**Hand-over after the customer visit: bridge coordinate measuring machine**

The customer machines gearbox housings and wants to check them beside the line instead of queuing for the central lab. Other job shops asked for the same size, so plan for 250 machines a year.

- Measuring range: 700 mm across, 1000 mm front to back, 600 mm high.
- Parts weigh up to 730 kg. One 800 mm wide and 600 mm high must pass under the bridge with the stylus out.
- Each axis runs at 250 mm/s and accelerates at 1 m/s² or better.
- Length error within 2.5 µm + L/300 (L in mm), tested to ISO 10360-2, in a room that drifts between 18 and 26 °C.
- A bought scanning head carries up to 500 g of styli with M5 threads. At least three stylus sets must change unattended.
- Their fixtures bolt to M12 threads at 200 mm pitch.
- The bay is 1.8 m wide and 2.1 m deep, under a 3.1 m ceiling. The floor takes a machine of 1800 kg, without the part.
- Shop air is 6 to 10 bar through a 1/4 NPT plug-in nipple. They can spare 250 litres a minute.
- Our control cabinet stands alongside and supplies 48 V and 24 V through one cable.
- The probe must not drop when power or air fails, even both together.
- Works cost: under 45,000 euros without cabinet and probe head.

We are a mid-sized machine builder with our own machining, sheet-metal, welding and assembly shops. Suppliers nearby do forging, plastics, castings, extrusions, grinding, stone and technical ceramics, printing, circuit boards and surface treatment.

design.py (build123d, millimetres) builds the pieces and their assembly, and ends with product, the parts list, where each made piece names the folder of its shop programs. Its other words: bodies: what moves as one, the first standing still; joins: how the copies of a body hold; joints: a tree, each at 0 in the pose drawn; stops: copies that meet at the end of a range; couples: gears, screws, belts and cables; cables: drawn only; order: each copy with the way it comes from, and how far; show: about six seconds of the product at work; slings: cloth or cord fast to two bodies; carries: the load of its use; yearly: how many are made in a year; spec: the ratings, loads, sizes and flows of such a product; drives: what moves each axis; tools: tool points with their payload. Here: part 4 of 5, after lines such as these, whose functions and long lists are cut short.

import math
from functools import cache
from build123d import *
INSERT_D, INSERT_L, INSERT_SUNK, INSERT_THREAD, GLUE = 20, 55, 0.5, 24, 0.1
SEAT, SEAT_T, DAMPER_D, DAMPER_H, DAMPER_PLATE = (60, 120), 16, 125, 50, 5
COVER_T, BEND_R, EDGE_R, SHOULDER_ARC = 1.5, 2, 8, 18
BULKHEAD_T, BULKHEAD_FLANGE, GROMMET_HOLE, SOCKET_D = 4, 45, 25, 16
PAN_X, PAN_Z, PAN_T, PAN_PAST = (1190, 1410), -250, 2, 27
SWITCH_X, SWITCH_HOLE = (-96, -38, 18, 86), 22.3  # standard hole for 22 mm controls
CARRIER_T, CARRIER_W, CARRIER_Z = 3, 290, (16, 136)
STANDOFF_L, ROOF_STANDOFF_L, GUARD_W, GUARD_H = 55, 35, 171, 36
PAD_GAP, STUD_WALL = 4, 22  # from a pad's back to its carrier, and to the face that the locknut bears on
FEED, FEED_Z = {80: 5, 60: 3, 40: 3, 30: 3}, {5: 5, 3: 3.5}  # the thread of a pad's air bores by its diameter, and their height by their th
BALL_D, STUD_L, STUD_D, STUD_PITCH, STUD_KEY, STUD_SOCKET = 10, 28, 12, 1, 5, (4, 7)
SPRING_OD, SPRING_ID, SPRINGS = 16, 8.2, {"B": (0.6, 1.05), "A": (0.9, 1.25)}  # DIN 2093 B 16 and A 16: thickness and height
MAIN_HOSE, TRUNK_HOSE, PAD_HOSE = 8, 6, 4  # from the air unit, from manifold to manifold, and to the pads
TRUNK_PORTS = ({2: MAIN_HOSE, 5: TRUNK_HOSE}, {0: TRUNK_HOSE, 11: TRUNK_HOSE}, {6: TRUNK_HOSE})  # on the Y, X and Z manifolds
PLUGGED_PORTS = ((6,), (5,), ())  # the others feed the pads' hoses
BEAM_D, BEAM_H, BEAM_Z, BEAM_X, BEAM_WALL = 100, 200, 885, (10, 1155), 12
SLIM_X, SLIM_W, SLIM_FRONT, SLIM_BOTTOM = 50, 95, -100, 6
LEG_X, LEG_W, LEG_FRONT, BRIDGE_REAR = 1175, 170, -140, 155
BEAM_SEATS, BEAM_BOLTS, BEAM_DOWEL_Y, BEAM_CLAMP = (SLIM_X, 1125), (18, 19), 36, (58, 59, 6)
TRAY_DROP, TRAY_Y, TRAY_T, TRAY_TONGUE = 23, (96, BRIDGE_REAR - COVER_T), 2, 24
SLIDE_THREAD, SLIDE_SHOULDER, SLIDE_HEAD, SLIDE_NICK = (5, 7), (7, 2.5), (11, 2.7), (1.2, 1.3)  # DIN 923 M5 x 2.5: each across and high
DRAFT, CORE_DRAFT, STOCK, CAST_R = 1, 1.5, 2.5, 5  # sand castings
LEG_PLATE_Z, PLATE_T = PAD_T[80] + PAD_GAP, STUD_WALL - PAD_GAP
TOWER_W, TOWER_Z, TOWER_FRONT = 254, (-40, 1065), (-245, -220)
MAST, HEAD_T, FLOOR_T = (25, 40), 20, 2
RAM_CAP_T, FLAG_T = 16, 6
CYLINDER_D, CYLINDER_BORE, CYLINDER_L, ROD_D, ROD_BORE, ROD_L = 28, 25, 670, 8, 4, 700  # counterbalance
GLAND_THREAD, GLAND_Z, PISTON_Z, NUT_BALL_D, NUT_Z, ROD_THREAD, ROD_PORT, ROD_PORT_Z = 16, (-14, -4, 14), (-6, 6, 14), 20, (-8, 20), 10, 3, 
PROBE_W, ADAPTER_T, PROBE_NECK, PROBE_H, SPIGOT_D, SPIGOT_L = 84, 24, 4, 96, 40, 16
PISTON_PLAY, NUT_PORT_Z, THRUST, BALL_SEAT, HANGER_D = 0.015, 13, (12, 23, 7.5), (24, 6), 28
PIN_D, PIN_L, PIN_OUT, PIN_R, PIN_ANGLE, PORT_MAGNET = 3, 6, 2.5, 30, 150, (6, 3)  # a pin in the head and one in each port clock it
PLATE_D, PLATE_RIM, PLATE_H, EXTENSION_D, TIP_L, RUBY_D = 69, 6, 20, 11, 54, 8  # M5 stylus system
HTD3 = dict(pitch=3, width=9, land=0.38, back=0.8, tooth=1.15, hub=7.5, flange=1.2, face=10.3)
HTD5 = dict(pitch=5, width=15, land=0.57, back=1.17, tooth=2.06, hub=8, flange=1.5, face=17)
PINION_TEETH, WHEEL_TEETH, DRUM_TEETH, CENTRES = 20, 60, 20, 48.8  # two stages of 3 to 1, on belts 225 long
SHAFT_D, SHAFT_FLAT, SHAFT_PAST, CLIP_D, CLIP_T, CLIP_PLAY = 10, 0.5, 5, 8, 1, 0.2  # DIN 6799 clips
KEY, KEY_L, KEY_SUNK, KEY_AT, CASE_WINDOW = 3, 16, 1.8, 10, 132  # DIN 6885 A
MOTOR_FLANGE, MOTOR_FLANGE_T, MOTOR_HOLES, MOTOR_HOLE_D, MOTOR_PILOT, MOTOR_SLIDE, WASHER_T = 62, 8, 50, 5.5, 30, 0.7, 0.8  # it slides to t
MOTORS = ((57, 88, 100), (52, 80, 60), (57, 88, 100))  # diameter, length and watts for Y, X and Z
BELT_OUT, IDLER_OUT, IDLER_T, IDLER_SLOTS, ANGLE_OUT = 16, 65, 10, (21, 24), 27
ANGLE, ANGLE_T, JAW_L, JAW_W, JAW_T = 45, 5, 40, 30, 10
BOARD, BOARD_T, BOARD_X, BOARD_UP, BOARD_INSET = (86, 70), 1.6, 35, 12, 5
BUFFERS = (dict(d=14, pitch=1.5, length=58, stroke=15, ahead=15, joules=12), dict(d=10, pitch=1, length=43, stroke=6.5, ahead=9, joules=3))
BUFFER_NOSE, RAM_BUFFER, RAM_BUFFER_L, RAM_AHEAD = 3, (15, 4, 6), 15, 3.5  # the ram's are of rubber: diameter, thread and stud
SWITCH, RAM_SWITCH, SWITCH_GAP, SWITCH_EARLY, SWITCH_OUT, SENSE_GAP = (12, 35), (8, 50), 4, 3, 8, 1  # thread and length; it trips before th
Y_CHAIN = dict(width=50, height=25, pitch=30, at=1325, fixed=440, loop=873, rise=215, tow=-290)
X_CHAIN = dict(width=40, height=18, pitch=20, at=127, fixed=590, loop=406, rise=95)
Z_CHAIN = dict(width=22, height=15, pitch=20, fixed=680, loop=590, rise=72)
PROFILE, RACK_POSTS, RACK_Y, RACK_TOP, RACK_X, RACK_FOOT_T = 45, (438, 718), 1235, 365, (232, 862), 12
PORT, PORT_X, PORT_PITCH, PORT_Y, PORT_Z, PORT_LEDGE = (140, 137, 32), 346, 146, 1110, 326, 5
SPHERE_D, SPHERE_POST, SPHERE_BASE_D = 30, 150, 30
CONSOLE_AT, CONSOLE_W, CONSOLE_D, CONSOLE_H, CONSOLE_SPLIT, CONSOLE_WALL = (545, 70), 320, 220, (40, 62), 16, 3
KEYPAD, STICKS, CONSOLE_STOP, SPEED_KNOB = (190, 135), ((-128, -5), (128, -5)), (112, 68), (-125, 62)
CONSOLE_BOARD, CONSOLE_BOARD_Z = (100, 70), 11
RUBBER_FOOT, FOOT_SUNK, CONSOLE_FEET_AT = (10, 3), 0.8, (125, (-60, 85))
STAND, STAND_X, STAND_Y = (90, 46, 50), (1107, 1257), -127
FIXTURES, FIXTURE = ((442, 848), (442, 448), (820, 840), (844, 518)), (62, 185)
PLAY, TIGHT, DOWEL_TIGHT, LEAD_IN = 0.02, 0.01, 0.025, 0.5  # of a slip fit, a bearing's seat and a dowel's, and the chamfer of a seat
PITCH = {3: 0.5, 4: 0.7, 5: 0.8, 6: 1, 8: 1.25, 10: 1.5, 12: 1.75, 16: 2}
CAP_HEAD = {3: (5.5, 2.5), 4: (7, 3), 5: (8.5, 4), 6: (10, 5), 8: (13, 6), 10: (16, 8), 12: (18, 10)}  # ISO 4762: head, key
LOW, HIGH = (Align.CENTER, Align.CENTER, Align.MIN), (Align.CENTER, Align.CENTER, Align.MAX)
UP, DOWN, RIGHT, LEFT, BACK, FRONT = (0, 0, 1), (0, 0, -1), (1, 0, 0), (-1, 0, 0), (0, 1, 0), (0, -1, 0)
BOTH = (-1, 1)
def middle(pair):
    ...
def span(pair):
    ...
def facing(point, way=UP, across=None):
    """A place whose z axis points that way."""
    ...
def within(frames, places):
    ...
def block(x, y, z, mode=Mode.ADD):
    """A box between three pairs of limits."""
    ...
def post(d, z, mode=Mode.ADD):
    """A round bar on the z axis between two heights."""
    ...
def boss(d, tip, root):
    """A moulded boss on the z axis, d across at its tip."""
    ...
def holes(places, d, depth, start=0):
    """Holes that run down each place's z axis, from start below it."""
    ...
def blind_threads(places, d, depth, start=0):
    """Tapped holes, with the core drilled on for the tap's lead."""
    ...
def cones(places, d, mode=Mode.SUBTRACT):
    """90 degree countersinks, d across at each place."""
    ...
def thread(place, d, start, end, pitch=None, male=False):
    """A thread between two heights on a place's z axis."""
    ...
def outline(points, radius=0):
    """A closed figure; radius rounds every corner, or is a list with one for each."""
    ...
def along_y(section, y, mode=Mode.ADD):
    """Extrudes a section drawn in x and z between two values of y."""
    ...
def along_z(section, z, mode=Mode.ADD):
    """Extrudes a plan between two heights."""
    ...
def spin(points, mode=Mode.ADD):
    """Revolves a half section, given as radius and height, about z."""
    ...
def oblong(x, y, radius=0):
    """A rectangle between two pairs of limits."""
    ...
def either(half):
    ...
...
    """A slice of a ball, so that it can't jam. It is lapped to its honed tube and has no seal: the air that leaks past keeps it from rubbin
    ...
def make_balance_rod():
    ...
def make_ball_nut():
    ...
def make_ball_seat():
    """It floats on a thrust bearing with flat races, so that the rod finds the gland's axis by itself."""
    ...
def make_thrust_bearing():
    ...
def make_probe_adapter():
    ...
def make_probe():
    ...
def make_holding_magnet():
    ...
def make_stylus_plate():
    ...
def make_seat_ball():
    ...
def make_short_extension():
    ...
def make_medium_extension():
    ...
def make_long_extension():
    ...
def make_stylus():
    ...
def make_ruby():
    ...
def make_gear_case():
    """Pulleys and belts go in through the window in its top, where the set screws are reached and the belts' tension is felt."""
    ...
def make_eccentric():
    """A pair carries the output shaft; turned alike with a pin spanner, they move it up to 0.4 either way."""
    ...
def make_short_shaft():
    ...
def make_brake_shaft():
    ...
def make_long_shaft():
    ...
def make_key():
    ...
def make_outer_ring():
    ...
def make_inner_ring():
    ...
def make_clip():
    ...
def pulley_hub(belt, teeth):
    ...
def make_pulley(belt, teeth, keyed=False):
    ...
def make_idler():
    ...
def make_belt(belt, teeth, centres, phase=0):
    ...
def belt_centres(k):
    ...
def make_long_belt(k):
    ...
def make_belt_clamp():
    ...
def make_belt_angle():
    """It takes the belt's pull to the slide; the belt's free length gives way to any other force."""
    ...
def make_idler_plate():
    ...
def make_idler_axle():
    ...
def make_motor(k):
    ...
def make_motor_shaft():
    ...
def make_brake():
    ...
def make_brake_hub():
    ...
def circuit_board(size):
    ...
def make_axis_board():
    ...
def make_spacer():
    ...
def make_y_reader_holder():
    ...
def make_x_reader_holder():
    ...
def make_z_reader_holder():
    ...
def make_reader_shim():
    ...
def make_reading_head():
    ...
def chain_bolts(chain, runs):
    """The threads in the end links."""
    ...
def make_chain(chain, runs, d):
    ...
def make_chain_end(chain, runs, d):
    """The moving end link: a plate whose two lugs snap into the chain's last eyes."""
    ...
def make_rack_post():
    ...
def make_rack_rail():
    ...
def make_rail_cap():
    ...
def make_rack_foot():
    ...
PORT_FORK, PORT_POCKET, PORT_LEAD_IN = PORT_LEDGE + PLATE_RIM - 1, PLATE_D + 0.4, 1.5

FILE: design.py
def make_port():
    """A fork that holds a stylus plate by its rim; a pin clocks the plate, and a magnet behind keeps a cranked stylus from tipping it."""
    (w, d, h), back, r = PORT, RACK_Y - PROFILE / 2 - PORT_Y, PORT_POCKET / 2
    with BuildPart() as p:
        along_z(oblong(either(w / 2), (back - d, back), 4), (0, h))
        block(either(w), (-d, PROBE_W / 2 + 8), (PORT_FORK, h), Mode.SUBTRACT)
        along_z(slot((0, 0), (0, -d), 48), (0, h), Mode.SUBTRACT)
        post(2 * r, (PORT_LEDGE, h), Mode.SUBTRACT)
        spin([(0, PORT_FORK), (r + PORT_LEAD_IN, PORT_FORK), (r, PORT_FORK - PORT_LEAD_IN), (0, PORT_FORK - PORT_LEAD_IN)], Mode.SUBTRACT)
        holes([PORT_PIN * OVER], PIN_D - DOWEL_TIGHT, PIN_L)
        holes([PORT_HOLD * OVER], PORT_MAGNET[0] + GLUE, PORT_LEDGE)
        PORT_SCREWS.tapped()
    return p.part


def make_port_magnet():
    with BuildPart() as p:
        post(PORT_MAGNET[0], (0, PORT_MAGNET[1]))
    return p.part


SPHERE_SEAT = SPHERE_POST - SPHERE_D / 2


def make_sphere_post():
    with BuildPart() as p:
        spin([*stub(12, PITCH[12], -18, 0), (SPHERE_BASE_D / 2, 0), (SPHERE_BASE_D / 2, 6), (8, 30), (8, SPHERE_SEAT - 30), (5, SPHERE_SEAT - 20), (5, SPHERE_SEAT), (0, SPHERE_SEAT)])
        blind_threads([Pos(0, 0, SPHERE_SEAT)], 6, 10)
    return p.part


def make_sphere():
    with BuildPart() as p:
        with Locations((0, 0, SPHERE_D / 2)):
            Sphere(SPHERE_D / 2)
        post(10, (0, 2))
        post(6, (-8, 0))
    return p.part


def make_stylus_stand():
    with BuildPart() as p:
        along_z(oblong(either(STAND[0] / 2), either(STAND[1] / 2), 4), (0, STAND[2]))
        blind_threads(STAND_HOLES, 5, 9)
    return p.part


def console_plan(inset):
    return oblong(either(CONSOLE_W / 2 - inset), either(CONSOLE_D / 2 - inset), 16 - inset)


def console_tub(inset=0):
    """The base as a solid; with an inset, the room inside it."""
    with BuildPart() as p:
        extrude(Plane.XY.offset(CONSOLE_SPLIT) * console_plan(5 + inset), amount=CONSOLE_SPLIT - inset, dir=DOWN, taper=DRAFT)
        fillet(p.edges().group_by(Axis.Z)[0], 4 - inset)
        if not inset:
            extrude(Plane.XY.offset(CONSOLE_SPLIT) * console_plan(0), amount=CONSOLE_WALL, dir=DOWN, taper=DRAFT)
            holes(CONSOLE_FEET, RUBBER_FOOT[0] + 1, FOOT_SUNK)
    return p.part


def console_base_moulding():
    with BuildPart() as p:
        add(console_tub())
        add(console_tub(CONSOLE_WALL), mode=Mode.SUBTRACT)
        with Locations(*CONSOLE_SCREWS.places):
            boss(11, -CONSOLE_SCREWS.grip, CONSOLE_SPLIT - CONSOLE_SCREWS.grip - 2)
        CONSOLE_SCREWS.clearance(CONSOLE_SPLIT)
        with Locations(*CONSOLE_BOARD_SCREWS.places):
            boss(6, -BOARD_T, 1 - BOARD_T - CONSOLE_BOARD_Z)
        holes(CONSOLE_BOARD_SCREWS.places, 2.3, 8.8, BOARD_T)
    return p.part


def make_console_base():
    with BuildPart() as p:
        add(console_base_moulding())
        holes([CORD_HOLE], 7, 2 * CONSOLE_WALL, -CONSOLE_WALL)
    return p.part


def make_rubber_foot():
    d, h = RUBBER_FOOT
    with BuildPart() as p:
        Cone(d / 2 - 0.8, d / 2, h, align=HIGH)
    return p.part


KEYPAD_AT = Pos(0, -18, 0)


def console_hood(inset=0):
    """The top as a solid; with an inset, the room inside it."""
    with BuildPart() as p:
        extrude(Plane.XY.offset(CONSOLE_SPLIT) * console_plan(inset), amount=CONSOLE_H[1], dir=UP, taper=DRAFT)
        split(bisect_by=Plane(DECK).offset(-inset), keep=Keep.BOTTOM)
        fillet(p.faces().sort_by(SortBy.AREA)[-2:].sort_by(Axis.Z)[-1].edges(), 6 - inset)
    return p.part


def console_top_moulding():
    with BuildPart() as p:
        add(console_hood())
        add(console_hood(CONSOLE_WALL), mode=Mode.SUBTRACT)
        for place in CONSOLE_SCREWS.places:
            with Locations(Pos(place.position.X, place.position.Y, 0)):
                boss(5.6, CONSOLE_SPLIT, middle(CONSOLE_H) + place.position.Y * span(CONSOLE_H) / CONSOLE_D - CONSOLE_WALL / 2)
        holes(CONSOLE_SCREWS.places, 2.3, 13, CONSOLE_SCREWS.grip)
    return p.part


def make_console_top():
    with BuildPart() as p:
        add(console_top_moulding())
        holes([DECK * Pos(*at) for at in (*STICKS, CONSOLE_STOP)], SWITCH_HOLE, CONSOLE_WALL)
        holes([DECK * Pos(*SPEED_KNOB)], 10.3, CONSOLE_WALL)
        holes([DECK * KEYPAD_AT], SWITCH_HOLE, CONSOLE_WALL)  # for the keypad's tail
    return p.part


def make_console_board():
    return circuit_board(CONSOLE_BOARD)


def make_keypad():
    with BuildPart() as p:
        along_z(oblong(either(KEYPAD[0] / 2), either(KEYPAD[1] / 2), 4), (0, 1))
    return p.part


def make_keys():
    with BuildPart() as p:
        with BuildSketch(Plane.XY.offset(1)):
            with Locations((52, -5)):
                with GridLocations(18, 20, 4, 5):
                    RectangleRounded(15, 16, 2)
            with Locations((-42, 52), (-42, -52)):
                with GridLocations(17, 0, 5, 1):
                    Circle(6)
        extrude(amount=0.8)
        along_z(oblong(either(KEYPAD[0] / 2 - 3), either(KEYPAD[1] / 2 - 3), 2), (1, 1.2))
        along_z(oblong((-86, 8), either(42), 2), (1, 2), Mode.SUBTRACT)
    return p.part


def operator(panel):
    """The M22 stem of a panel control, through a panel of that thickness."""
    post(22, (-panel - 10, 0))


def make_stop_button():
    with BuildPart() as p:
        operator(CONSOLE_WALL)
        post(30, (0, 8))
        spin([(0, 8), (11, 8), (11, 16), (20, 18), (20, 25), (15, 30), (0, 32)])
    return p.part


def make_push_button():
    with BuildPart() as p:
        operator(CONSOLE_WALL)
        post(29, (0, 9))
        post(22, (9, 11))
    return p.part


def make_main_switch():
    with BuildPart() as p:
        operator(CONSOLE_WALL)
        along_z(oblong(either(32), either(32), 6), (0, 6))
        post(50, (6, 16))
        along_z(slot((0, -18), (0, 18), 13), (16, 32))
    return p.part


def make_joystick():
    with BuildPart() as p:
        operator(CONSOLE_WALL)
        spin([(0, 0), (24, 0), (24, 4), (19, 5), (18, 11), (13, 12), (12, 18), (6, 20), (5, 34), (10, 38), (11, 52), (8, 56), (0, 57)])
    return p.part


def make_contact_block():
    with BuildPart() as p:
        along_z(oblong(either(15), either(18), 3), (-26, 0))
        post(22, (-14, 0), Mode.SUBTRACT)
    return p.part


def make_potentiometer():
    with BuildPart() as p:
        post(24, (-CONSOLE_WALL - 12, -CONSOLE_WALL))
        post(10, (-CONSOLE_WALL, 6))
        post(6, (6, 18))
    return p.part


def make_knob():
    with BuildPart() as p:
        spin([(0, 22), (11, 22), (13, 7), (3 - TIGHT, 7), (3 - TIGHT, 18), (0, 18)])
    return p.part


def make_fixture_column():
    r, h = FIXTURE[0] / 2, FIXTURE[1]
    with BuildPart() as p:
        spin([(0, 0), (r, 0), (r, h - 12), (r - 8, h), (0, h)])
    return p.part


def make_workpiece():
    with BuildPart() as p:
        along_y(outline([(-28, 0), (28, 0), (28, 80), (0, 100), (-28, 100)], [0, 0, 8, 8, 4]), either(14))
        holes([facing((0, -14, z), FRONT) for z in (28, 68)], 24, 28)
    return p.part


# ================================================================ small bought parts
@cache
def make_screw(standard):
    kind, size = standard.split()
    d, length = (float(v) for v in size.lstrip("M").split("x"))
    with BuildPart() as p:
        post(d, (-length, 0))
        if kind == "ISO4762":
            post(CAP_HEAD[d][0], (0, d))
            hexagon(CAP_HEAD[d][1], (d / 2, d), Mode.SUBTRACT)
        elif kind == "ISO7380":
            r = min(0.95 * d, 7)
            spin([(0, 0), (r, 0), (r, 0.08 * d), (0.85 * r, 0.25 * d), (0.42 * r, 0.55 * d), (0, 0.55 * d)])
            hexagon(0.6 * d, (0.2 * d, d), Mode.SUBTRACT)
        elif kind == "ISO10642":
            cones([Pos()], 2.24 * d, Mode.ADD)
            hexagon(0.6 * d, (-0.4 * d, 0), Mode.SUBTRACT)
        elif kind == "ISO4026":
            hexagon(d / 2, (-0.4 * d, 0), Mode.SUBTRACT)
        elif kind == "ISO4017":
            hexagon(1.5 * d, (0, 0.625 * d))
        else:
            spin([(0, 0), (2.75, 0), (2.75, 1.3), (1.8, 2.4), (0, 2.4)])
    return p.part


def make_shoulder_screw():
    (d, length), (shoulder, grip), (head, height), (nick, depth) = SLIDE_THREAD, SLIDE_SHOULDER, SLIDE_HEAD, SLIDE_NICK
    top = grip + height
    with BuildPart() as p:
        post(d, (-length, 0))
        post(shoulder, (0, grip))
        post(head, (grip, top))
        block(either(head), either(nick / 2), (top - depth, top), Mode.SUBTRACT)
    return p.part


def make_nut(d, flats, height=0):
    with BuildPart() as p:
        hexagon(flats, (0, height or d / 2))
        post(d, (0, d), Mode.SUBTRACT)
    return p.part


def make_dowel(d, length):
    with BuildPart() as p:
        post(d, (0, length))
        chamfer(p.edges().filter_by(GeomType.CIRCLE), d / 10)
    return p.part


def make_washer():
    with BuildPart() as p:
        along_z(ring(9, 4.3), (0, WASHER_T))
    return p.part


def make_standoff(length):
    with BuildPart() as p:
        hexagon(7, (0, length))
        post(4, (-6, 0))
        post(4, (length - 10, length), Mode.SUBTRACT)
    return p.part


def make_buffer(buffer):
    with BuildPart() as p:
        post(buffer["d"], (BUFFER_NOSE - buffer["length"], BUFFER_NOSE))
        post(4, (BUFFER_NOSE, BUFFER_NOSE + buffer["stroke"]))
    return p.part


def make_ram_buffer():
    d, size, stud = RAM_BUFFER
    with BuildPart() as p:
        post(d, (0, RAM_BUFFER_L))
        post(size, (-stud, 0))
    return p.part


def make_limit_switch(d, length):
    with BuildPart() as p:
        post(d, (-length, 0))
    return p.part


def make_grommet(hole, bore, panel):
    with BuildPart() as p:
        along_z(ring(hole + 2, bore), either(panel / 2 + 2))
        along_z(ring(hole + 4, hole), either(panel / 2), Mode.SUBTRACT)
    return p.part


def make_air_unit():
    with BuildPart() as p:
        block(either(62), (-25, 40), (3, 50))
        for s in BOTH:
            block((s * 55, s * 75), (-24, -6), (0, AIR_UNIT_SCREWS.grip))
        with Locations(*AIR_KNOBS):
            post(26, (50, 72))  # shut-off valve and regulator
        holes([AIR_UNIT.inverse() * AIR_INLET], 13.7, 12)
        AIR_UNIT_SCREWS.seen_from(AIR_UNIT).clearance()
    return p.part


def make_air_inlet():
    with BuildPart() as p:
        post(13.7, (-10, 12))  # 1/4 NPT
        hexagon(14, (12, 18))
        spin([(0, 18), (6, 18), (6, 24), (4, 26), (4, 29), (5.5, 31), (4, 38), (0, 38)])
        post(6, (-10, 38), Mode.SUBTRACT)
    return p.part


def make_regulator():
    with BuildPart() as p:
        block(either(40), either(11), (0, REGULATOR_SCREWS.grip))
        block(either(27), either(11), (0, 34))
        post(20, (34, 58))
        REGULATOR_SCREWS.seen_from(REGULATOR).clearance()
    return p.part


def make_connector():
    with BuildPart() as p:
        along_z(oblong(either(58), either(17), 3), (0, CONNECTOR_SCREWS.grip))
        along_z(oblong(either(46), either(13), 4), (0, 20))
        along_z(oblong(either(43), either(10), 2), (8, 20), Mode.SUBTRACT)
        along_z(oblong(either(41), either(8), 3), (-8, 0))
        CONNECTOR_SCREWS.seen_from(CONNECTOR).clearance()
    return p.part


def make_socket():
    with BuildPart() as p:
        post(SOCKET_D, (-14, 0))
        post(SOCKET_D + 5, (0, 3))
        post(SOCKET_D + 1, (3, 34))  # with the console's plug in it
    return p.part


def make_stone_sensor():
    with BuildPart() as p:
        Box(30, 15, 8, align=LOW)
    return p.part


# ================================================================ where the copies stand
def copies(piece, places):
    return [place * piece for place in places]


PAD_NAMES = {80: "Large pad", 60: "Medium pad", 40: "Small pad", 30: "Twin pad"}
SPRING_NAMES = {"B": "Disc spring", "A": "Stiff disc spring"}
SPRUNG = {series: [pad for pad in PADS if pad.series == series] for series in SPRINGS}
FEED_NAMES = {3: ("Nipple", "Pad plug"), 5: ("Large nipple", "Large pad plug")}
FED = {d: [pad for pad in PADS if FEED[pad.d] == d] for d in FEED_NAMES}
PAD_PLUGS = {d: [place for pad in pads for place in pad.plugs()] for d, pads in FED.items()}
STOPS = within([BRIDGE], STOP_BRACKETS)
END_BUFFERS = (within([TABLE], Y_BUFFERS), within(STOPS, [STOP_BUFFER]))
RAM_BUFFERS = within([RAM], Z_BUFFERS)
BUFFER_NUTS = [within(pair, [Pos(0, 0, -BULKHEAD_T) * OVER]) for pair in END_BUFFERS]
LIMITS = within(within([TABLE], SWITCH_BRACKETS), [Y_SWITCH]) + within(STOPS, [STOP_SWITCH])
RAM_LIMITS = within([CARRIAGE * MASTS[1]], Z_SWITCHES)
LIMIT_NUTS = [place * Pos(0, 0, -SWITCH_OUT - BULKHEAD_T) * OVER for place in LIMITS]
RAM_LIMIT_NUTS = [place * Pos(0, 0, -0.5 - MAST[1]) * OVER for place in RAM_LIMITS]
COVER_NUTS = GUIDE_SCREWS.nuts(PAN_T) + BEAM_COVER_SCREWS.nuts(TRAY_T)
STANDOFFS = within([TABLE], END_STANDOFFS) + within([CARRIAGE], TOWER_STANDOFFS[:2])
ALL_CLIPS = within(GEARS, CLIPS) + within(IDLERS, [IDLER_CLIP])

CONTROLS = within([TABLE], SWITCHES) + [CONSOLE * DECK * Pos(*at) for at in (CONSOLE_STOP, *STICKS)]
BLOCKS = [place * Pos(0, 0, -(CARRIER_T if k < len(SWITCHES) else CONSOLE_WALL)) for k, place in enumerate(CONTROLS)]
KNOB = CONSOLE * DECK * Pos(*SPEED_KNOB)
NIPPLES = {3: [pad.nipple() for pad in FED[3]] + [CARRIAGE * BALL_NUT * NUT_PORT], 5: [pad.nipple() for pad in FED[5]]}
BOLTS = LEVELLERS + ANTI_TIPS

if __name__ == "__main__":
    assembly = Compound(children=[
        *copies(make_post(), POSTS),  # Post
        *copies(make_end_rail(), END_RAILS),  # End rail
        *copies(make_side_rail(), SIDE_RAILS),  # Side rail
        *copies(make_sill(), SILLS),  # Sill
        *copies(make_column(), COLUMNS),  # Column
        *copies(make_seat_plate(), SEATS),  # Seat plate
        *copies(make_floor_plate(), FLOOR_PLATES),  # Floor plate
        *copies(make_screw("ISO4017 M16x70"), BOLTS),  # Levelling bolt
        *copies(make_nut(16, 24), LEVEL_NUTS),  # Levelling nut
        *copies(make_damper(), DAMPERS),  # Damper
        *copies(make_end_panel(), ENDS),  # End panel
        *copies(make_side_panel(), SIDES),  # Side panel
        TABLE * make_front_apron(),  # Front apron-1
        TABLE * make_side_apron(),  # Side apron-1
        TABLE * make_rear_apron(),  # Rear apron-1
        TABLE * make_stone(),  # Stone-1
        *copies(make_insert(), within([TABLE], INSERTS)),  # Insert
        TABLE * make_rail(),  # Rail-1
        TABLE * STONE_SENSOR * make_stone_sensor(),  # Stone sensor-1
        TABLE * make_drive_shelf(),  # Drive shelf-1
        TABLE * make_front_bulkhead(),  # Front bulkhead-1
        TABLE * make_rear_bulkhead(),  # Rear bulkhead-1
        *copies(make_guard(), within([TABLE], GUARDS)),  # Guard
        *copies(make_switch_bracket(), within([TABLE], SWITCH_BRACKETS)),  # Switch bracket
        *copies(make_grommet(GROMMET_HOLE, 17, BULKHEAD_T), within([TABLE], GROMMETS)),  # Grommet
        TABLE * make_pan(),  # Pan-1
        TABLE * CONNECTOR * make_connector(),  # Connector-1
        *copies(make_nut(3, 5.5, 2.4), CONNECTOR_SCREWS.nuts(PAN_T)),  # Connector nut
        TABLE * CONSOLE_SOCKET * make_socket(),  # Console socket-1
        TABLE * CONSOLE_SOCKET * Pos(0, 0, -PAN_T) * OVER * make_nut(SOCKET_D, 24),  # Socket nut-1
        TABLE * AIR_UNIT * make_air_unit(),  # Air unit-1
        TABLE * AIR_INLET * make_air_inlet(),  # Air inlet-1
        *copies(make_cover_guide(), within([TABLE], GUIDE_PLACES)),  # Cover guide
        *copies(make_nut(4, 7, 3.2), COVER_NUTS),  # Cover nut
        TABLE * Pos(LEG_X, BELLOWS_Y[0][0], 0) * make_pleated_cover(0),  # Front pleated cover-1
        TABLE * Pos(LEG_X, BELLOWS_Y[1][0], 0) * make_pleated_cover(1),  # Rear pleated cover-1
        TABLE * make_inner_cover(),  # Inner cover-1
        TABLE * make_outer_cover(),  # Outer cover-1
        TABLE * make_end_cover(),  # End cover-1
        TABLE * make_switch_carrier(),  # Switch carrier-1
        TABLE * make_nose(),  # Nose-1
        TABLE * FASCIA * make_bezel(),  # Bezel-1
        *copies(make_stop_button(), (CONTROLS[0], CONTROLS[4])),  # Stop button
        *copies(make_push_button(), CONTROLS[1:3]),  # Push button
        CONTROLS[3] * make_main_switch(),  # Main switch-1
        *copies(make_joystick(), CONTROLS[5:]),  # Joystick
        *copies(make_contact_block(), BLOCKS),  # Contact block
        TABLE * Y_LOOP * make_chain(Y_CHAIN, Y_RUNS, Y_TOW_SCREWS.d),  # Y cable chain-1
        TABLE * Y_LOOP * make_chain_end(Y_CHAIN, Y_RUNS, Y_TOW_SCREWS.d),  # Y chain end-1
        BRIDGE * make_foot(),  # Foot-1
        BRIDGE * make_foot_keeper(),  # Foot keeper-1
        BRIDGE * make_drive_post(),  # Drive post-1
        *copies(make_dowel(8, 24), within([BRIDGE * Pos(0, 0, -10)], LEG_DOWELS)),  # Leg dowel
        BRIDGE * make_driven_leg(),  # Driven leg-1
        *copies(make_collar(), within([BRIDGE], LEG_HALVES)),  # Collar
        BRIDGE * Pos(SLIM_X, 0, SLIM_LEG_Z[0]) * make_slim_leg(),  # Slim leg-1
        *copies(make_leg_plate(), within([BRIDGE], LEG_PLATES)),  # Leg plate
        BRIDGE * make_beam(),  # Beam-1
        *copies(make_dowel(8, 24), within([BRIDGE * Pos(0, 0, -14)], BEAM_DOWELS)),  # Beam dowel
        *copies(make_beam_clamp(), [BRIDGE * Pos(x, 0, BEAM_Z + BEAM_WALL) for x in BEAM_SEATS]),  # Beam clamp
        BRIDGE * make_beam_end_plate(),  # Beam end plate-1
        *copies(make_stop_bracket(), STOPS),  # Stop bracket
        BRIDGE * make_chain_tray(),  # Chain tray-1
        BRIDGE * X_LOOP * make_chain(X_CHAIN, X_RUNS, X_TOW_SCREWS.d),  # X cable chain-1
        BRIDGE * X_LOOP * make_chain_end(X_CHAIN, X_RUNS, X_TOW_SCREWS.d),  # X chain end-1
        BRIDGE * make_beam_cover(),  # Beam cover-1
        *copies(make_slim_cover(), within([BRIDGE], SLIM_HALVES)),  # Slim cover
        *copies(make_leg_cover(), within([BRIDGE], LEG_HALVES)),  # Leg cover
        BRIDGE * make_slim_cap(),  # Slim cap-1
        BRIDGE * make_leg_cap(),  # Leg cap-1
        CARRIAGE * make_carriage(),  # Carriage-1
        CARRIAGE * make_sole_plate(),  # Sole plate-1
        *copies(make_carriage_keeper(), CARRIAGE_KEEPER_SCREWS.frames),  # Carriage keeper
        *copies(make_dowel(6, 20), within([CARRIAGE], within(CARRIAGE_DOWELS, [Pos(0, 0, -10)]))),  # Guide dowel
        *copies(make_ram_guide(), within([CARRIAGE], GUIDES)),  # Ram guide
        *copies(make_mast(), within([CARRIAGE], MASTS)),  # Mast
        CARRIAGE * MASTS[0] * REGULATOR * make_regulator(),  # Balance regulator-1
        CARRIAGE * make_mast_head(),  # Mast head-1
        CARRIAGE * make_tow_bracket(),  # Tow bracket-1
        CARRIAGE * Z_LOOP * make_chain(Z_CHAIN, Z_RUNS, Z_TOW_SCREWS.d),  # Z cable chain-1
        CARRIAGE * Z_LOOP * make_chain_end(Z_CHAIN, Z_RUNS, Z_TOW_SCREWS.d),  # Z chain end-1
        CARRIAGE * make_tower_floor(),  # Tower floor-1
        CARRIAGE * make_front_shell(),  # Front shell-1
        CARRIAGE * make_rear_shell(),  # Rear shell-1
        *copies(make_tower_cheek(), [CARRIAGE * Pos(s * (TOWER_W - COVER_T) / 2, 0, 0) for s in BOTH]),  # Tower cheek
        CARRIAGE * BALL_NUT * make_balance_rod(),  # Balance rod-1
        CARRIAGE * PISTON * make_piston(),  # Piston-1
        CARRIAGE * HANGER * make_thrust_bearing(),  # Thrust bearing-1
        CARRIAGE * HANGER * Pos(0, 0, THRUST[2]) * make_ball_seat(),  # Ball seat-1
        CARRIAGE * BALL_NUT * make_ball_nut(),  # Ball nut-1
        RAM * make_ram(),  # Ram-1
        RAM * make_ram_cap(),  # Ram cap-1
        RAM * RAM_CAP * make_gland(),  # Gland-1
        RAM * RAM_CAP * make_balance_tube(),  # Balance tube-1
        RAM * make_probe_adapter(),  # Probe adapter-1
        RAM * PROBE * make_probe(),  # Probe head-1
        STYLUS_PLATES[0] * make_holding_magnet(),  # Holding magnet-1
        RAM * PROBE_CLAMP * Pos(0, 0, 19) * make_screw("ISO4026 M6x20"),  # Probe clamp screw-1
        *copies(make_stylus_plate(), STYLUS_PLATES),  # Stylus plate
        *copies(make_seat_ball(), within(STYLUS_PLATES, SEAT_BALLS)),  # Seat ball
        *copies(make_short_extension(), [at for at, length in STYLI if length == 50]),  # Short extension
        *copies(make_medium_extension(), [at for at, length in STYLI if length == 100]),  # Medium extension
        *copies(make_long_extension(), [at for at, length in STYLI if length == 200]),  # Long extension
        *copies(make_stylus(), TIPS),  # Stylus
        *copies(make_ruby(), TIPS),  # Ruby
        *copies(make_large_pad(), [pad.body() for pad in PADS if pad.d == 80]),  # Large pad
        *copies(make_medium_pad(), [pad.body() for pad in PADS if pad.d == 60]),  # Medium pad
        *copies(make_small_pad(), [pad.body() for pad in PADS if pad.d == 40]),  # Small pad
        *copies(make_twin_pad(), [pad.body() for pad in PADS if pad.d == 30]),  # Twin pad
        *copies(make_ball_stud(), [pad.stud() for pad in PADS]),  # Ball stud
        *copies(make_nut(STUD_D, 18), [pad.nut() for pad in PADS]),  # Locknut
        *copies(make_disc_spring("B"), [pad.spring() for pad in SPRUNG["B"]]),  # Disc spring
        *copies(make_disc_spring("A"), [pad.spring() for pad in SPRUNG["A"]]),  # Stiff disc spring
        *copies(make_screw("ISO4026 M3x3"), PAD_PLUGS[3]),  # Pad plug
        *copies(make_screw("ISO4026 M5x5"), PAD_PLUGS[5]),  # Large pad plug
        *copies(make_nipple(3), NIPPLES[3]),  # Nipple
        *copies(make_nipple(5), NIPPLES[5]),  # Large nipple
        MANIFOLDS[0] * make_manifold(0),  # Y manifold-1
        MANIFOLDS[1] * make_manifold(1),  # X manifold-1
        MANIFOLDS[2] * make_manifold(2),  # Z manifold-1
        *copies(make_gear_case(), GEARS),  # Gear case
        *copies(make_eccentric(), within(GEARS, ECCENTRICS)),  # Eccentric
        *copies(make_outer_ring(), within(GEARS, BEARINGS)),  # Outer ring
        *copies(make_inner_ring(), within(GEARS, BEARINGS)),  # Inner ring
        *copies(make_short_shaft(), within(GEARS[:2], [LAYSHAFT])),  # Short shaft
        GEARS[2] * LAYSHAFT * make_brake_shaft(),  # Brake shaft-1
        *copies(make_long_shaft(), within(GEARS, [OUTPUT])),  # Long shaft
        *copies(make_key(), within(GEARS, KEYS)),  # Key
        *copies(make_clip(), ALL_CLIPS),  # Clip
        *copies(make_pulley(HTD3, PINION_TEETH), within(GEARS, PINIONS)),  # Pinion
        *copies(make_pulley(HTD3, WHEEL_TEETH), within(GEARS, WHEELS[:1])),  # Wheel
        *copies(make_pulley(HTD3, WHEEL_TEETH, True), within(GEARS, WHEELS[1:])),  # Output wheel
        *copies(make_pulley(HTD5, DRUM_TEETH, True), within(GEARS, [DRUM])),  # Drum
        *copies(make_screw("ISO4026 M4x5"), within(GEARS, HUB_SCREWS)),  # Hub screw
        *copies(make_belt(HTD3, (PINION_TEETH, WHEEL_TEETH), CENTRES), within(GEARS, SHORT_BELTS)),  # Short belt
        GEARS[0] * MOTOR * make_motor(0),  # Y motor-1
        GEARS[1] * MOTOR * make_motor(1),  # X motor-1
        GEARS[2] * MOTOR * make_motor(2),  # Z motor-1
        GEARS[0] * MOTOR * make_motor_shaft(),  # Y rotor-1
        GEARS[1] * MOTOR * make_motor_shaft(),  # X rotor-1
        GEARS[2] * MOTOR * make_motor_shaft(),  # Z rotor-1
        *copies(make_washer(), within(MOTOR_SCREWS.everywhere(), [Pos(0, 0, -WASHER_T)])),  # Motor washer
        GEARS[2] * make_brake(),  # Brake-1
        GEARS[2] * make_brake_hub(),  # Brake hub-1
        *copies(make_axis_board(), within(GEARS, [AXIS_BOARD])),  # Axis board
        *copies(make_spacer(), within(BOARD_SCREWS.everywhere(), [Pos(0, 0, -BOARD_SCREWS.grip)])),  # Spacer
        *copies(make_idler_plate(), IDLERS),  # Idler plate
        *copies(make_idler_axle(), IDLERS),  # Idler axle
        *copies(make_idler(), within(IDLERS, [Pos(0, 0, IDLER_OUT)])),  # Idler
        LONG_BELTS[0] * make_long_belt(0),  # Y belt-1
        LONG_BELTS[1] * make_long_belt(1),  # X belt-1
        LONG_BELTS[2] * make_long_belt(2),  # Z belt-1
        *copies(make_belt_clamp(), CLAMPS),  # Belt clamp
        *copies(make_belt_angle(), CLAMPS),  # Belt angle
        SCALES[0] * make_scale_track(0),  # Y scale track-1
        SCALES[1] * make_scale_track(1),  # X scale track-1
        SCALES[2] * make_scale_track(2),  # Z scale track-1
        SCALES[0] * make_scale(0),  # Y scale-1
        SCALES[1] * make_scale(1),  # X scale-1
        SCALES[2] * make_scale(2),  # Z scale-1
        *copies(make_datum_clamp(), SCALES),  # Datum clamp
        READERS[0] * make_y_reader_holder(),  # Y reader holder-1
        READERS[1] * make_x_reader_holder(),  # X reader holder-1
        CARRIAGE * make_z_reader_holder(),  # Z reader holder-1
        *copies(make_reader_shim(), READERS),  # Reader shim
        *copies(make_reading_head(), READERS),  # Reading head
        *copies(make_buffer(BUFFERS[0]), END_BUFFERS[0]),  # Y buffer
        *copies(make_buffer(BUFFERS[1]), END_BUFFERS[1]),  # X buffer
        *copies(make_nut(BUFFERS[0]["d"], 21), BUFFER_NUTS[0]),  # Y buffer nut
        *copies(make_nut(BUFFERS[1]["d"], 16), BUFFER_NUTS[1]),  # X buffer nut
        *copies(make_ram_buffer(), RAM_BUFFERS),  # Ram buffer
        *copies(make_limit_switch(*SWITCH), LIMITS),  # Limit switch
        *copies(make_limit_switch(*RAM_SWITCH), RAM_LIMITS),  # Ram switch
        *copies(make_nut(SWITCH[0], 18), LIMIT_NUTS),  # Switch nut
        *copies(make_nut(RAM_SWITCH[0], 13), RAM_LIMIT_NUTS),  # Ram switch nut
        *copies(make_standoff(STANDOFF_L), STANDOFFS),  # Standoff
        *copies(make_standoff(ROOF_STANDOFF_L), within([CARRIAGE], TOWER_STANDOFFS[2:])),  # Short standoff
        *copies(make_rack_foot(), within([TABLE], RACK_FEET)),  # Rack foot
        *copies(make_rack_post(), [TABLE * Pos(x, RACK_Y, RACK_FOOT_T) for x in RACK_POSTS]),  # Rack post
        TABLE * RACK_RAIL * make_rack_rail(),  # Rack rail-1
        *copies(make_rail_cap(), within([TABLE], RAIL_CAPS)),  # Rail cap
        *copies(make_port(), within([TABLE], PORTS)),  # Port
        *copies(make_dowel(PIN_D, PIN_L), [TABLE * port * PORT_PIN for port in PORTS]),  # Port pin
        *copies(make_port_magnet(), [TABLE * port * PORT_HOLD for port in PORTS]),  # Port magnet
        TABLE * SPHERE_FOOT * make_sphere_post(),  # Sphere post-1
        TABLE * SPHERE_FOOT * Pos(0, 0, SPHERE_SEAT) * make_sphere(),  # Reference sphere-1
        *copies(make_stylus_stand(), within([TABLE], STANDS)),  # Stylus stand
        CONSOLE * make_console_base(),  # Console base-1
        *copies(make_rubber_foot(), within([CONSOLE], CONSOLE_FEET)),  # Rubber foot
        CONSOLE * make_console_top(),  # Console top-1
        CONSOLE * Pos(0, 0, CONSOLE_BOARD_Z) * make_console_board(),  # Console board-1
        CONSOLE * CORD_HOLE * make_grommet(7, 5.5, CONSOLE_WALL),  # Cord grommet-1
        CONSOLE * DECK * KEYPAD_AT * make_keypad(),  # Keypad-1
        CONSOLE * DECK * KEYPAD_AT * make_keys(),  # Keys-1
        KNOB * make_potentiometer(),  # Potentiometer-1
        KNOB * make_nut(10, 16),  # Potentiometer nut-1
        KNOB * make_knob(),  # Knob-1
        *copies(make_fixture_column(), [TABLE * Pos(*at) for at in FIXTURES]),  # Fixture column
        TABLE * Pos(*FIXTURES[0], FIXTURE[1]) * make_workpiece(),  # Workpiece-1
        *END_PANEL_SCREWS.copies(),  # End panel screw
        *SIDE_PANEL_SCREWS.copies(),  # Side panel screw
        *APRON_SCREWS.copies(),  # Apron screw
        *RAIL_SCREWS.copies(),  # Rail screw
        *BULKHEAD_SCREWS.copies(),  # Bulkhead screw
        *PAN_SCREWS.copies(),  # Pan screw
        *INNER_COVER_SCREWS.copies(),  # Inner cover screw
        *OUTER_COVER_SCREWS.copies(),  # Outer cover screw
        *END_COVER_SCREWS.copies(),  # End cover screw
        *CARRIER_SCREWS.copies(),  # Carrier screw
        *NOSE_SCREWS.copies(),  # Nose screw
        *GUARD_SCREWS.copies(),  # Guard screw
        *GUIDE_SCREWS.copies(),  # Guide screw
        *AIR_UNIT_SCREWS.copies(),  # Air unit screw
        *SWITCH_BRACKET_SCREWS.copies(),  # Switch bracket screw
        *CONNECTOR_SCREWS.copies(),  # Connector screw
        *SHELF_SCREWS.copies(),  # Shelf screw
        *Y_GEAR_SCREWS.copies(),  # Y gear screw
        *X_GEAR_SCREWS.copies(),  # X gear screw
        *Z_GEAR_SCREWS.copies(),  # Z gear screw
        *SOLE_SCREWS.copies(),  # Sole screw
        *MOTOR_SCREWS.copies(),  # Motor screw

        *ECCENTRIC_SCREWS.copies(),  # Eccentric screw
        *BRAKE_SCREWS.copies(),  # Brake screw
        *BOARD_SCREWS.copies(),  # Board screw
        *IDLER_SCREWS.copies(),  # Idler screw
        *AXLE_SCREWS.copies(),  # Axle screw
        *JAW_SCREWS.copies(),  # Jaw screw
        *ANGLE_SCREWS.copies(),  # Angle screw
        *READER_SCREWS.copies(),  # Reader screw
        *HOLDER_SCREWS.copies(),  # Holder screw
        *Z_HOLDER_SCREWS.copies(),  # Z holder screw
        *MANIFOLD_SCREWS.copies(),  # Manifold screw
        *LEG_SCREWS.copies(),  # Leg screw
        *KEEPER_SCREWS.copies(),  # Keeper screw
        *DRIVE_POST_SCREWS.copies(),  # Drive post screw
        *COLLAR_SCREWS.copies(),  # Collar screw
        *SLIM_LEG_SCREWS.copies(),  # Slim leg screw
        *BEAM_SCREWS.copies(),  # Beam screw
        *END_PLATE_SCREWS.copies(),  # End plate screw
        *STOP_SCREWS.copies(),  # Stop screw
        *TRAY_SCREWS.copies(),  # Tray screw
        *copies(make_shoulder_screw(), within([BRIDGE], TRAY_SLIDES)),  # Shoulder screw
        *BEAM_COVER_SCREWS.copies(),  # Beam cover screw
        *LEG_COVER_SCREWS.copies(),  # Leg cover screw
        *SLIM_COVER_SCREWS.copies(),  # Slim cover screw
        *CAP_SCREWS.copies(),  # Cap screw
        *Y_CHAIN_SCREWS.copies(),  # Y chain screw
        *Y_TOW_SCREWS.copies(),  # Y tow screw
        *X_CHAIN_SCREWS.copies(),  # X chain screw
        *X_TOW_SCREWS.copies(),  # X tow screw
        *TOW_BRACKET_SCREWS.copies(),  # Tow bracket screw
        *Z_CHAIN_SCREWS.copies(),  # Z chain screw
        *Z_TOW_SCREWS.copies(),  # Z tow screw
        *CARRIAGE_KEEPER_SCREWS.copies(),  # Carriage keeper screw
        *EAR_SCREWS.copies(),  # Ear screw
        *MAST_SCREWS.copies(),  # Mast screw
        *HEAD_SCREWS.copies(),  # Head screw
        *FLOOR_SCREWS.copies(),  # Floor screw
        *REGULATOR_SCREWS.copies(),  # Regulator screw
        *FRONT_SHELL_SCREWS.copies(),  # Front shell screw
        *REAR_SHELL_SCREWS.copies(),  # Rear shell screw
        *RAM_CAP_SCREWS.copies(),  # Ram cap screw
        *ADAPTER_SCREWS.copies(),  # Adapter screw
        *RACK_FOOT_SCREWS.copies(),  # Rack foot screw
        *RACK_POST_SCREWS.copies(),  # Rack post screw
        *RACK_RAIL_SCREWS.copies(),  # Rack rail screw
        *PORT_SCREWS.copies(),  # Port screw
        *CONSOLE_SCREWS.copies(),  # Console screw
        *CONSOLE_BOARD_SCREWS.copies(),  # Console board screw
    ])

# ================================================================ pieces
SCREWS = {
    "End panel screw": END_PANEL_SCREWS, "Side panel screw": SIDE_PANEL_SCREWS, "Apron screw": APRON_SCREWS, "Rail screw": RAIL_SCREWS,
    "Bulkhead screw": BULKHEAD_SCREWS, "Pan screw": PAN_SCREWS, "Inner cover screw": INNER_COVER_SCREWS, "Outer cover screw": OUTER_COVER_SCREWS,
    "End cover screw": END_COVER_SCREWS, "Carrier screw": CARRIER_SCREWS, "Nose screw": NOSE_SCREWS, "Guard screw": GUARD_SCREWS,
    "Guide screw": GUIDE_SCREWS, "Air unit screw": AIR_UNIT_SCREWS, "Connector screw": CONNECTOR_SCREWS, "Shelf screw": SHELF_SCREWS,
    "Y gear screw": Y_GEAR_SCREWS, "X gear screw": X_GEAR_SCREWS, "Z gear screw": Z_GEAR_SCREWS, "Sole screw": SOLE_SCREWS,
    "Motor screw": MOTOR_SCREWS, "Brake screw": BRAKE_SCREWS, "Board screw": BOARD_SCREWS, "Idler screw": IDLER_SCREWS,
    "Axle screw": AXLE_SCREWS, "Jaw screw": JAW_SCREWS, "Angle screw": ANGLE_SCREWS, "Reader screw": READER_SCREWS,
    "Manifold screw": MANIFOLD_SCREWS, "Leg screw": LEG_SCREWS, "Keeper screw": KEEPER_SCREWS, "Drive post screw": DRIVE_POST_SCREWS,
    "Collar screw": COLLAR_SCREWS, "Slim leg screw": SLIM_LEG_SCREWS, "Beam screw": BEAM_SCREWS, "End plate screw": END_PLATE_SCREWS,
    "Stop screw": STOP_SCREWS, "Tray screw": TRAY_SCREWS, "Beam cover screw": BEAM_COVER_SCREWS, "Leg cover screw": LEG_COVER_SCREWS,
    "Slim cover screw": SLIM_COVER_SCREWS, "Cap screw": CAP_SCREWS, "Y chain screw": Y_CHAIN_SCREWS, "Y tow screw": Y_TOW_SCREWS,
    "X chain screw": X_CHAIN_SCREWS, "X tow screw": X_TOW_SCREWS, "Tow bracket screw": TOW_BRACKET_SCREWS, "Carriage keeper screw": CARRIAGE_KEEPER_SCREWS,
    "Ear screw": EAR_SCREWS, "Mast screw": MAST_SCREWS, "Head screw": HEAD_SCREWS, "Floor screw": FLOOR_SCREWS,
    "Regulator screw": REGULATOR_SCREWS, "Front shell screw": FRONT_SHELL_SCREWS, "Rear shell screw": REAR_SHELL_SCREWS, "Ram cap screw": RAM_CAP_SCREWS,
    "Adapter screw": ADAPTER_SCREWS, "Rack foot screw": RACK_FOOT_SCREWS, "Rack post screw": RACK_POST_SCREWS, "Rack rail screw": RACK_RAIL_SCREWS,
    "Port screw": PORT_SCREWS, "Console screw": CONSOLE_SCREWS, "Console board screw": CONSOLE_BOARD_SCREWS, "Switch bracket screw": SWITCH_BRACKET_SCREWS,
    "Eccentric screw": ECCENTRIC_SCREWS, "Holder screw": HOLDER_SCREWS, "Z holder screw": Z_HOLDER_SCREWS, "Z chain screw": Z_CHAIN_SCREWS,
    "Z tow screw": Z_TOW_SCREWS,
}
MILD, SHEET, STAINLESS = "mild steel S235", "steel DC01", "stainless steel 303"
BAR, PROFILED, BENT, CAST = "aluminium 6061-T6", "aluminium 6063-T6", "aluminium 5052-H32", "aluminium A356"
DARK, LIGHT, WHITE, BLUE, BLACK = "#363a3c paint", "#b4b8b4 paint", "#dededa paint", "#3c4a8a plastic", "#1c1d1f plastic"
MADE = [
    (MILD, DARK, ["Post", "End rail", "Side rail", "Sill", "Column", "Seat plate"]),
    (MILD, "zinc steel", ["Drive shelf", "Idler plate", "Front bulkhead", "Rear bulkhead", "Stop bracket", "Switch bracket", "Beam clamp"]),
    (SHEET, LIGHT, ["End panel", "Side panel"]),
    (SHEET, DARK, ["Front apron", "Side apron", "Rear apron", "Pan", "Inner cover", "Outer cover", "End cover", "Switch carrier"]),
    ("galvanised steel DX51D", "zinc steel", ["Cover guide", "Guard"]),
    ("cast iron", DARK, ["Floor plate"]),
    (STAINLESS, "stainless steel", ["Insert", "Sphere post", "Ball seat"]),
    ("stainless steel 304", "stainless steel", ["Balance tube", "Balance rod"]),
    ("stainless steel 430", "stainless steel", ["Stylus plate"]),
    ("alloy steel 42CrMo4", "blackened steel", ["Ball stud", "Short shaft", "Brake shaft", "Long shaft", "Idler axle"]),
    ("brass C360", "brass", ["Gland", "Piston", "Ball nut"]),
    (CAST, "aluminium", ["Foot", "Driven leg", "Carriage"]),
    (BAR, "aluminium", ["Foot keeper", "Drive post", "Leg plate", "Beam end plate", "Carriage keeper", "Ram guide", "Mast", "Mast head", "Ram cap", "Sole plate",
                        "Eccentric", "Y reader holder", "X reader holder", "Z reader holder"]),
    ("aluminium 7075-T6", "aluminium", ["Short extension", "Medium extension", "Long extension"]),
    (BAR, "#4a4d50 anodised aluminium", ["Large pad", "Medium pad", "Small pad", "Twin pad", "Probe adapter", "Port", "Rack foot"]),
    (PROFILED, "aluminium", ["Slim leg", "Gear case", "Belt angle", "Rack post", "Rack rail"]),
    (BENT, WHITE, ["Slim cover", "Leg cover", "Beam cover", "Front shell", "Rear shell", "Tower cheek", "Tower floor"]),
    (BENT, DARK, ["Chain tray", "Collar", "Tow bracket"]),
    ("ABS", "#363a3c plastic", ["Nose"]),
    ("ABS", "#e8eaee plastic", ["Bezel"]),
    (BAR, WHITE, ["Stylus stand"]),
    ("ABS", BLUE, ["Slim cap", "Leg cap"]),
    ("ABS", "#dededa plastic", ["Console base", "Console top"]),
    ("FR4", "green plastic", ["Axis board", "Console board"]),
]
PIECES = {name: {"folder": name.lower().replace(" ", "_"), "material": material, "finish": finish} for material, finish, group in MADE for name in group}


def stud_threads(pads):
    return [thread(pad.nut(), STUD_D, 0, 2 + PAD_GAP - STUD_WALL, STUD_PITCH) for pad in pads]


def male(d, start, end, pitch=None):
    return [thread(FLOOR, d, start, end, pitch, True)]


def female(d, start, end, pitch=None):
    return [thread(FLOOR, d, start, end, pitch)]


THREADS = {
    "Ball stud": male(STUD_D, BALL_D / 2, STUD_L, STUD_PITCH), "Foot": stud_threads(FOOT_PADS), "Foot keeper": stud_threads(FOOT_KEEPER_PADS),
    "Leg plate": female(STUD_D, 0, PLATE_T, STUD_PITCH), "Carriage": stud_threads(CARRIAGE_PADS),
    "Carriage keeper": stud_threads(CARRIAGE_KEEPER_PADS[1:]), "Ram guide": stud_threads(GUIDE_STUDS),
    "Gland": male(GLAND_THREAD, 2, GLAND_Z[2], 1), "Ram cap": [thread(RAM_CAP, GLAND_THREAD, 0, RAM_CAP_T, 1)],
    "Balance rod": male(ROD_D, ROD_Z[0], ROD_Z[0] + ROD_THREAD, 1) + male(ROD_D, ROD_Z[1] - ROD_THREAD, ROD_Z[1], 1),
    "Piston": female(ROD_D, PISTON_Z[2], PISTON_Z[2] - ROD_THREAD - 2, 1), "Ball nut": female(ROD_D, NUT_Z[0], NUT_Z[0] + ROD_THREAD + 2, 1),
    "Seat plate": female(16, 0, SEAT_T), "Insert": female(12, 0, -INSERT_THREAD), "Sphere post": male(12, -18, -3.2), "Stylus plate": female(5, -PLATE_H, 9 - PLATE_H),
    "Stylus stand": [thread(hole, 5, 0, -9) for hole in STAND_HOLES],
    **{f"{size} extension": male(5, 1.7, 7) for size in ("Short", "Medium", "Long")},
}
for name, threads in THREADS.items():
    PIECES[name]["threads"] = threads


def bought(what, material, finish, grams, threads=None, **more):
    return {"bought": what, "material": material, "finish": finish, "grams": grams, **({"threads": threads} if threads else {}), **more}


def control(what, finish, grams):
    return bought(what, "PA6", finish, grams, male(22, -1, -CONSOLE_WALL - 10, 1.5))


def pulley(belt, teeth, grams, keyed=False):
    return bought(f"timing pulley HTD {belt['pitch']}M, {teeth} teeth, {belt['width']} mm belt, bore {SHAFT_D}" + f" with keyway {KEY}" * keyed, "aluminium", "aluminium", grams,
                  [thread(facing((0, 0, 4), BACK), 4, SHAFT_D / 2 + keyed * (KEY - KEY_SUNK), pulley_hub(belt, teeth) / 2)])


def standoff(length, grams):
    return bought(f"male-female hexagon standoff M4 x {length} + 6, 7 across flats, brass", "brass", "brass", grams, male(4, 0, -6) + female(4, length, length - 10))


def cable_chain(chain, runs, d, grams, end):
    return bought(f"cable chain {chain['width']} x {chain['height']}, pitch {chain['pitch']}, with end links and M3 bushes", "nylon", BLACK, grams,
                  [thread(place, d, 0, -3) for place in chain_bolts(chain, runs)[2 * end:2 * end + 2]], flexible=not end)


BEARING = "flanged ball bearing F6900-2Z, 10 x 22 x 6"
BRAKE = "permanent-magnet power-off brake 2.2 N m, 24 V 11 W"
HEAD = "scanning probe head with three carbide vees, a key pin and a switchable magnet for the stylus plate, 24 V 5 W"
STYLUS = "stylus M5, ruby 8 on a carbide stem"
MEMBRANE = "membrane keypad, 30 keys, self-adhesive"
PIECES.update({
    **{name: {"bought": screws.standard} for name, screws in SCREWS.items()},
    "Levelling bolt": {"bought": "ISO4017 M16x70"}, "Levelling nut": {"bought": "ISO4035 M16"}, "Locknut": {"bought": "ISO4035 M12x1"},
    "Cover nut": {"bought": "ISO4032 M4"}, "Connector nut": {"bought": "ISO4032 M3"}, "Motor washer": {"bought": "ISO7089 M4"},
    "Pad plug": {"bought": "ISO4026 M3x3"}, "Large pad plug": {"bought": "ISO4026 M5x5"},
    "Switch nut": {"bought": "ISO4035 M12x1"}, "Ram switch nut": {"bought": "ISO4035 M8x1"}, "Socket nut": {"bought": "ISO4035 M16x1.5"}, "Potentiometer nut": {"bought": "ISO4035 M10x0.75"},
    "Hub screw": {"bought": "ISO4026 M4x5"}, "Probe clamp screw": {"bought": "ISO4026 M6x20"}, "Clip": {"bought": "DIN6799 8"},
    "Leg dowel": {"bought": "ISO2338 8x24"}, "Beam dowel": {"bought": "ISO2338 8x24"}, "Guide dowel": {"bought": "ISO2338 6x20"}, "Port pin": {"bought": "ISO2338 3x6"},
    "Seat ball": {"bought": "BALL 5"}, "Port magnet": {"bought": "MAGNET 6x3"}, "Rubber foot": {"bought": "FOOT 10x3"},
    "Stone": bought("granite surface plate DIN 876/00, lapped, with bonded threaded bushes", "granite", "#343832 granite", 928000, [t for s in STONE_SCREWS for t in s.threads()]),
    "Rail": bought("granite parallel, lapped on four sides, with bonded threaded bushes", "granite", "#343832 granite", 100000, BULKHEAD_SCREWS.threads()),
    "Beam": bought("alumina box beam 200 x 100, ground, with bonded threaded bushes", "alumina", "#e6e4dc ceramic", 28800, [t for s in BEAM_INSERTS for t in s.threads()]),
    "Ram": bought("alumina square tube 65, ground, with bonded threaded bushes", "alumina", "#d6d6d2 ceramic", 8400, RAM_CAP_SCREWS.threads() + ADAPTER_SCREWS.threads()),
    "Damper": bought("rubber machine mount 125 x 50, M16 stud and locating pin, 14 kN", "rubber", "black rubber", 1600, male(16, 0, -20)),
    "Ram buffer": bought("rubber end stop 15 x 15 with stud M4", "rubber", "black rubber", 5, male(RAM_BUFFER[1], 0, -RAM_BUFFER[2])),
    "Grommet": bought("rubber grommet for a 25 mm hole, 4 mm panel", "rubber", "black rubber", 2),
    "Cord grommet": bought("rubber cord grip for a 7 mm hole, 3 mm panel", "rubber", "black rubber", 0.3),
    "Rail cap": bought("push-in end cap for a 45 x 45 profile", "PA6", BLACK, 9),
    "Front pleated cover": bought("pleated way cover 236 x 36, 38 folds", "fabric", "#4a5690 fabric", 400),
    "Rear pleated cover": bought("pleated way cover 236 x 36, 19 folds", "fabric", "#4a5690 fabric", 200),
    "Y cable chain": cable_chain(Y_CHAIN, Y_RUNS, Y_TOW_SCREWS.d, 400, 0), "Y chain end": cable_chain(Y_CHAIN, Y_RUNS, Y_TOW_SCREWS.d, 5, 1),
    "X cable chain": cable_chain(X_CHAIN, X_RUNS, X_TOW_SCREWS.d, 160, 0), "X chain end": cable_chain(X_CHAIN, X_RUNS, X_TOW_SCREWS.d, 3, 1),
    "Z cable chain": cable_chain(Z_CHAIN, Z_RUNS, Z_TOW_SCREWS.d, 70, 0), "Z chain end": cable_chain(Z_CHAIN, Z_RUNS, Z_TOW_SCREWS.d, 2, 1),
    "Disc spring": bought("disc spring DIN 2093 B, 16 x 8.2 x 0.6, 410 N", "spring steel", "blackened steel", 0.7, flexible=True),
    "Stiff disc spring": bought("disc spring DIN 2093 A, 16 x 8.2 x 0.9, 1010 N", "spring steel", "blackened steel", 1, flexible=True),
    "Thrust bearing": bought("miniature thrust ball bearing F12-23 with flat races, 12 x 23 x 7.5", "bearing steel", "steel", 12),
    "Key": bought("parallel key DIN 6885 A, 3 x 3 x 16", "steel", "steel", 1),
    "Datum clamp": bought("datum clamp for a linear scale 12 wide, bonded", "stainless steel", "stainless steel", 3),
    "Nipple": bought("barbed hose nipple M3 for 4 mm hose", "brass", "brass", 0.6, male(3, 0, -3)),
    "Large nipple": bought("barbed hose nipple M5 for 4 mm hose", "brass", "brass", 2, male(5, 0, -5)),
    "Air unit": bought("air service unit 1/4 NPT: shut-off valve, fine filter, regulator 5 bar, pressure switch 24 V", "aluminium", "#2b2d30 paint", 900,
                       [thread(AIR_UNIT.inverse() * AIR_INLET, 13.7, 0, -12, 1.411)]),
    "Air inlet": bought("plug-in air nipple 1/4 NPT", "brass", "brass", 30, male(13.7, 0, -10, 1.411)),
    "Balance regulator": bought("precision air regulator 0.1 to 4 bar", "aluminium", "aluminium", 140),
    "Outer ring": bought(BEARING, "bearing steel", "steel", 6), "Inner ring": bought(BEARING, "bearing steel", "steel", 4),
    "Pinion": pulley(HTD3, PINION_TEETH, 13), "Wheel": pulley(HTD3, WHEEL_TEETH, 92), "Output wheel": pulley(HTD3, WHEEL_TEETH, 92, True), "Drum": pulley(HTD5, DRUM_TEETH, 46, True),
    "Idler": bought("toothed idler HTD 5M, 20 teeth, 15 mm belt, on two ball bearings, bore 10", "aluminium", "aluminium", 42),
    "Short belt": bought("timing belt round-tooth 3 mm, 9 wide, endless, 225 long, 75 teeth", "rubber", "black rubber", 4.4, flexible=True),
    "Belt clamp": bought("clamping plate for HTD 5M belt, 15 wide, tapped M4", "aluminium", "aluminium", 27, JAW_SCREWS.threads(JAW_T)),
    "Brake": bought(BRAKE, "steel", "zinc steel", 380), "Brake hub": bought(BRAKE, "steel", "steel", 60),
    "Shoulder screw": bought("pan head screw with shoulder DIN 923, M5 x 2.5", "steel", "zinc steel", 3.7, male(SLIDE_THREAD[0], 0, -SLIDE_THREAD[1])),
    "Spacer": bought("plain spacer tube 6 x 3.2 x 12", "aluminium", "aluminium", 0.7),
    "Standoff": standoff(STANDOFF_L, 19), "Short standoff": standoff(ROOF_STANDOFF_L, 12),
    "Reading head": bought("optical scanning head for a linear scale, 5 V, 1 Vpp", "aluminium", BLACK, 25, READER_SCREWS.threads()),
    "Reader shim": bought("laminated peel-off shim 30 x 20", "stainless steel", "stainless steel", 5),
    "Limit switch": bought("inductive proximity switch M12 x 1, 8 mm on all metals, 24 V, PNP, normally closed", "stainless steel", "stainless steel", 22, male(SWITCH[0], 0, -SWITCH[1], 1)),
    "Ram switch": bought("inductive proximity switch M8 x 1, flush, 2 mm on all metals, 24 V, PNP, normally closed", "stainless steel", "stainless steel", 16, male(RAM_SWITCH[0], 0, -RAM_SWITCH[1], 1)),
    "Stone sensor": bought("surface temperature sensor Pt100", "aluminium", "aluminium", 10),
    "Connector": bought("rectangular panel connector, 108 contacts of 10 A, keyed", "zinc", "#8a8d8f paint", 220),
    "Console socket": bought("circular panel socket M16, 12 contacts, keyed, with its plug", "brass", "chrome", 45, male(SOCKET_D, 0, -14, 1.5)),
    "Probe head": bought(HEAD, "aluminium", "#d2d6da paint", 1500), "Holding magnet": bought(HEAD, "neodymium magnet", "nickel", 20),
    "Stylus": bought(STYLUS, "stainless steel", "stainless steel", 16, male(5, 0, 6)), "Ruby": bought(STYLUS, "ruby", "#b0203c glass", 1),
    "Reference sphere": bought("ceramic reference sphere 30 with stud M6", "alumina", "#f0efe8 ceramic", 58, male(6, 0, -8)),
    "Stop button": control("emergency stop operator 22 mm, 40 mm head, twist release", "#c0281e plastic", 30),
    "Push button": control("lit push button operator 22 mm, 24 V", "#5d6a66 plastic", 14),
    "Main switch": control("rotary drives-on switch operator 22 mm, lockable", BLACK, 60),
    "Joystick": control("Hall-effect joystick 22 mm, 5 V", BLACK, 45),
    "Contact block": bought("contact block with M22 locking ring, 2 poles, 24 V 4 A", "PA6", BLACK, 22, female(22, 0, -14, 1.5)),
    "Keypad": bought(MEMBRANE, "PET", "#2a2c30 plastic", 30), "Keys": bought(MEMBRANE, "PET", "#c9ccce plastic", 8),
    "Potentiometer": bought("potentiometer 10k linear, knurled 6 mm shaft", "steel", "zinc steel", 14, male(10, -CONSOLE_WALL, 6, 0.75)),
    "Knob": bought("push-on knob for a knurled 6 mm shaft", "ABS", BLACK, 6),
    "Fixture column": bought("fixture column 62 x 185", "aluminium", "#202224 paint", 1480, prop=True),
    "Workpiece": bought("milled part to be measured", "aluminium", "aluminium", 330, prop=True),
})
AXES = "YXZ"
for k, axis in enumerate(AXES):
    motor, teeth = f"DC servo motor 48 V {MOTORS[k][2]} W with encoder", round(2 * belt_centres(k) / HTD5["pitch"]) + DRUM_TEETH
    PIECES[f"{axis} motor"] = bought(motor, "steel", "#202224 paint", (1050, 750, 1050)[k])
    PIECES[f"{axis} rotor"] = bought(motor, "steel", "steel", 45)
    PIECES[f"{axis} belt"] = bought(f"timing belt round-tooth 5 mm, 15 wide, joined endless, {teeth * HTD5['pitch']} long, {teeth} teeth", "rubber", "black rubber", round(0.32 * teeth), flexible=True)
    hoses = " and ".join(f"{d} mm" for d in sorted(set(TRUNK_PORTS[k].values())))
    PIECES[f"{axis} manifold"] = bought(f"air distributor block, 12 ports: {len(TRUNK_PORTS[k])} barbed for {hoses} hose, {len(PLUGGED_PORTS[k])} plugged, the others barbed for {PAD_HOSE} mm", "aluminium", "aluminium", 92)
    PIECES[f"{axis} scale"] = bought(f"glass-ceramic linear scale 12 x 3, 20 um pitch, {span(SCALE_ENDS[k]):.0f} long", "glass", "#c8a850 glass", round(0.08 * span(SCALE_ENDS[k])))
    PIECES[f"{axis} scale track"] = bought(f"self-adhesive track for a linear scale 12 wide, {span(SCALE_ENDS[k]):.0f} long", "aluminium", "aluminium", round(0.04 * span(SCALE_ENDS[k])))
for axis, buffer, grams in zip(AXES, BUFFERS, (55, 20)):
    PIECES[f"{axis} buffer"] = bought("hydraulic shock absorber M{d} x {pitch}, stroke {stroke}, {joules} J".format(**buffer), "steel", "blackened steel", grams,
                                      male(buffer["d"], BUFFER_NOSE, BUFFER_NOSE - buffer["length"], buffer["pitch"]))
    PIECES[f"{axis} buffer nut"] = {"bought": "ISO4035 M{d}x{pitch}".format(**buffer)}


# ================================================================ order of assembly
def names(piece, *numbers):
    return [f"{piece}-{n}" for n in numbers or (1,)]


def upto(count, first=1):
    return range(first, first + count)


def turned(place, way=UP):
    """A direction of a place, in the product's frame."""
    return [round(v, 5) + 0.0 for v in (place * Pos(*way)).position - place.position]
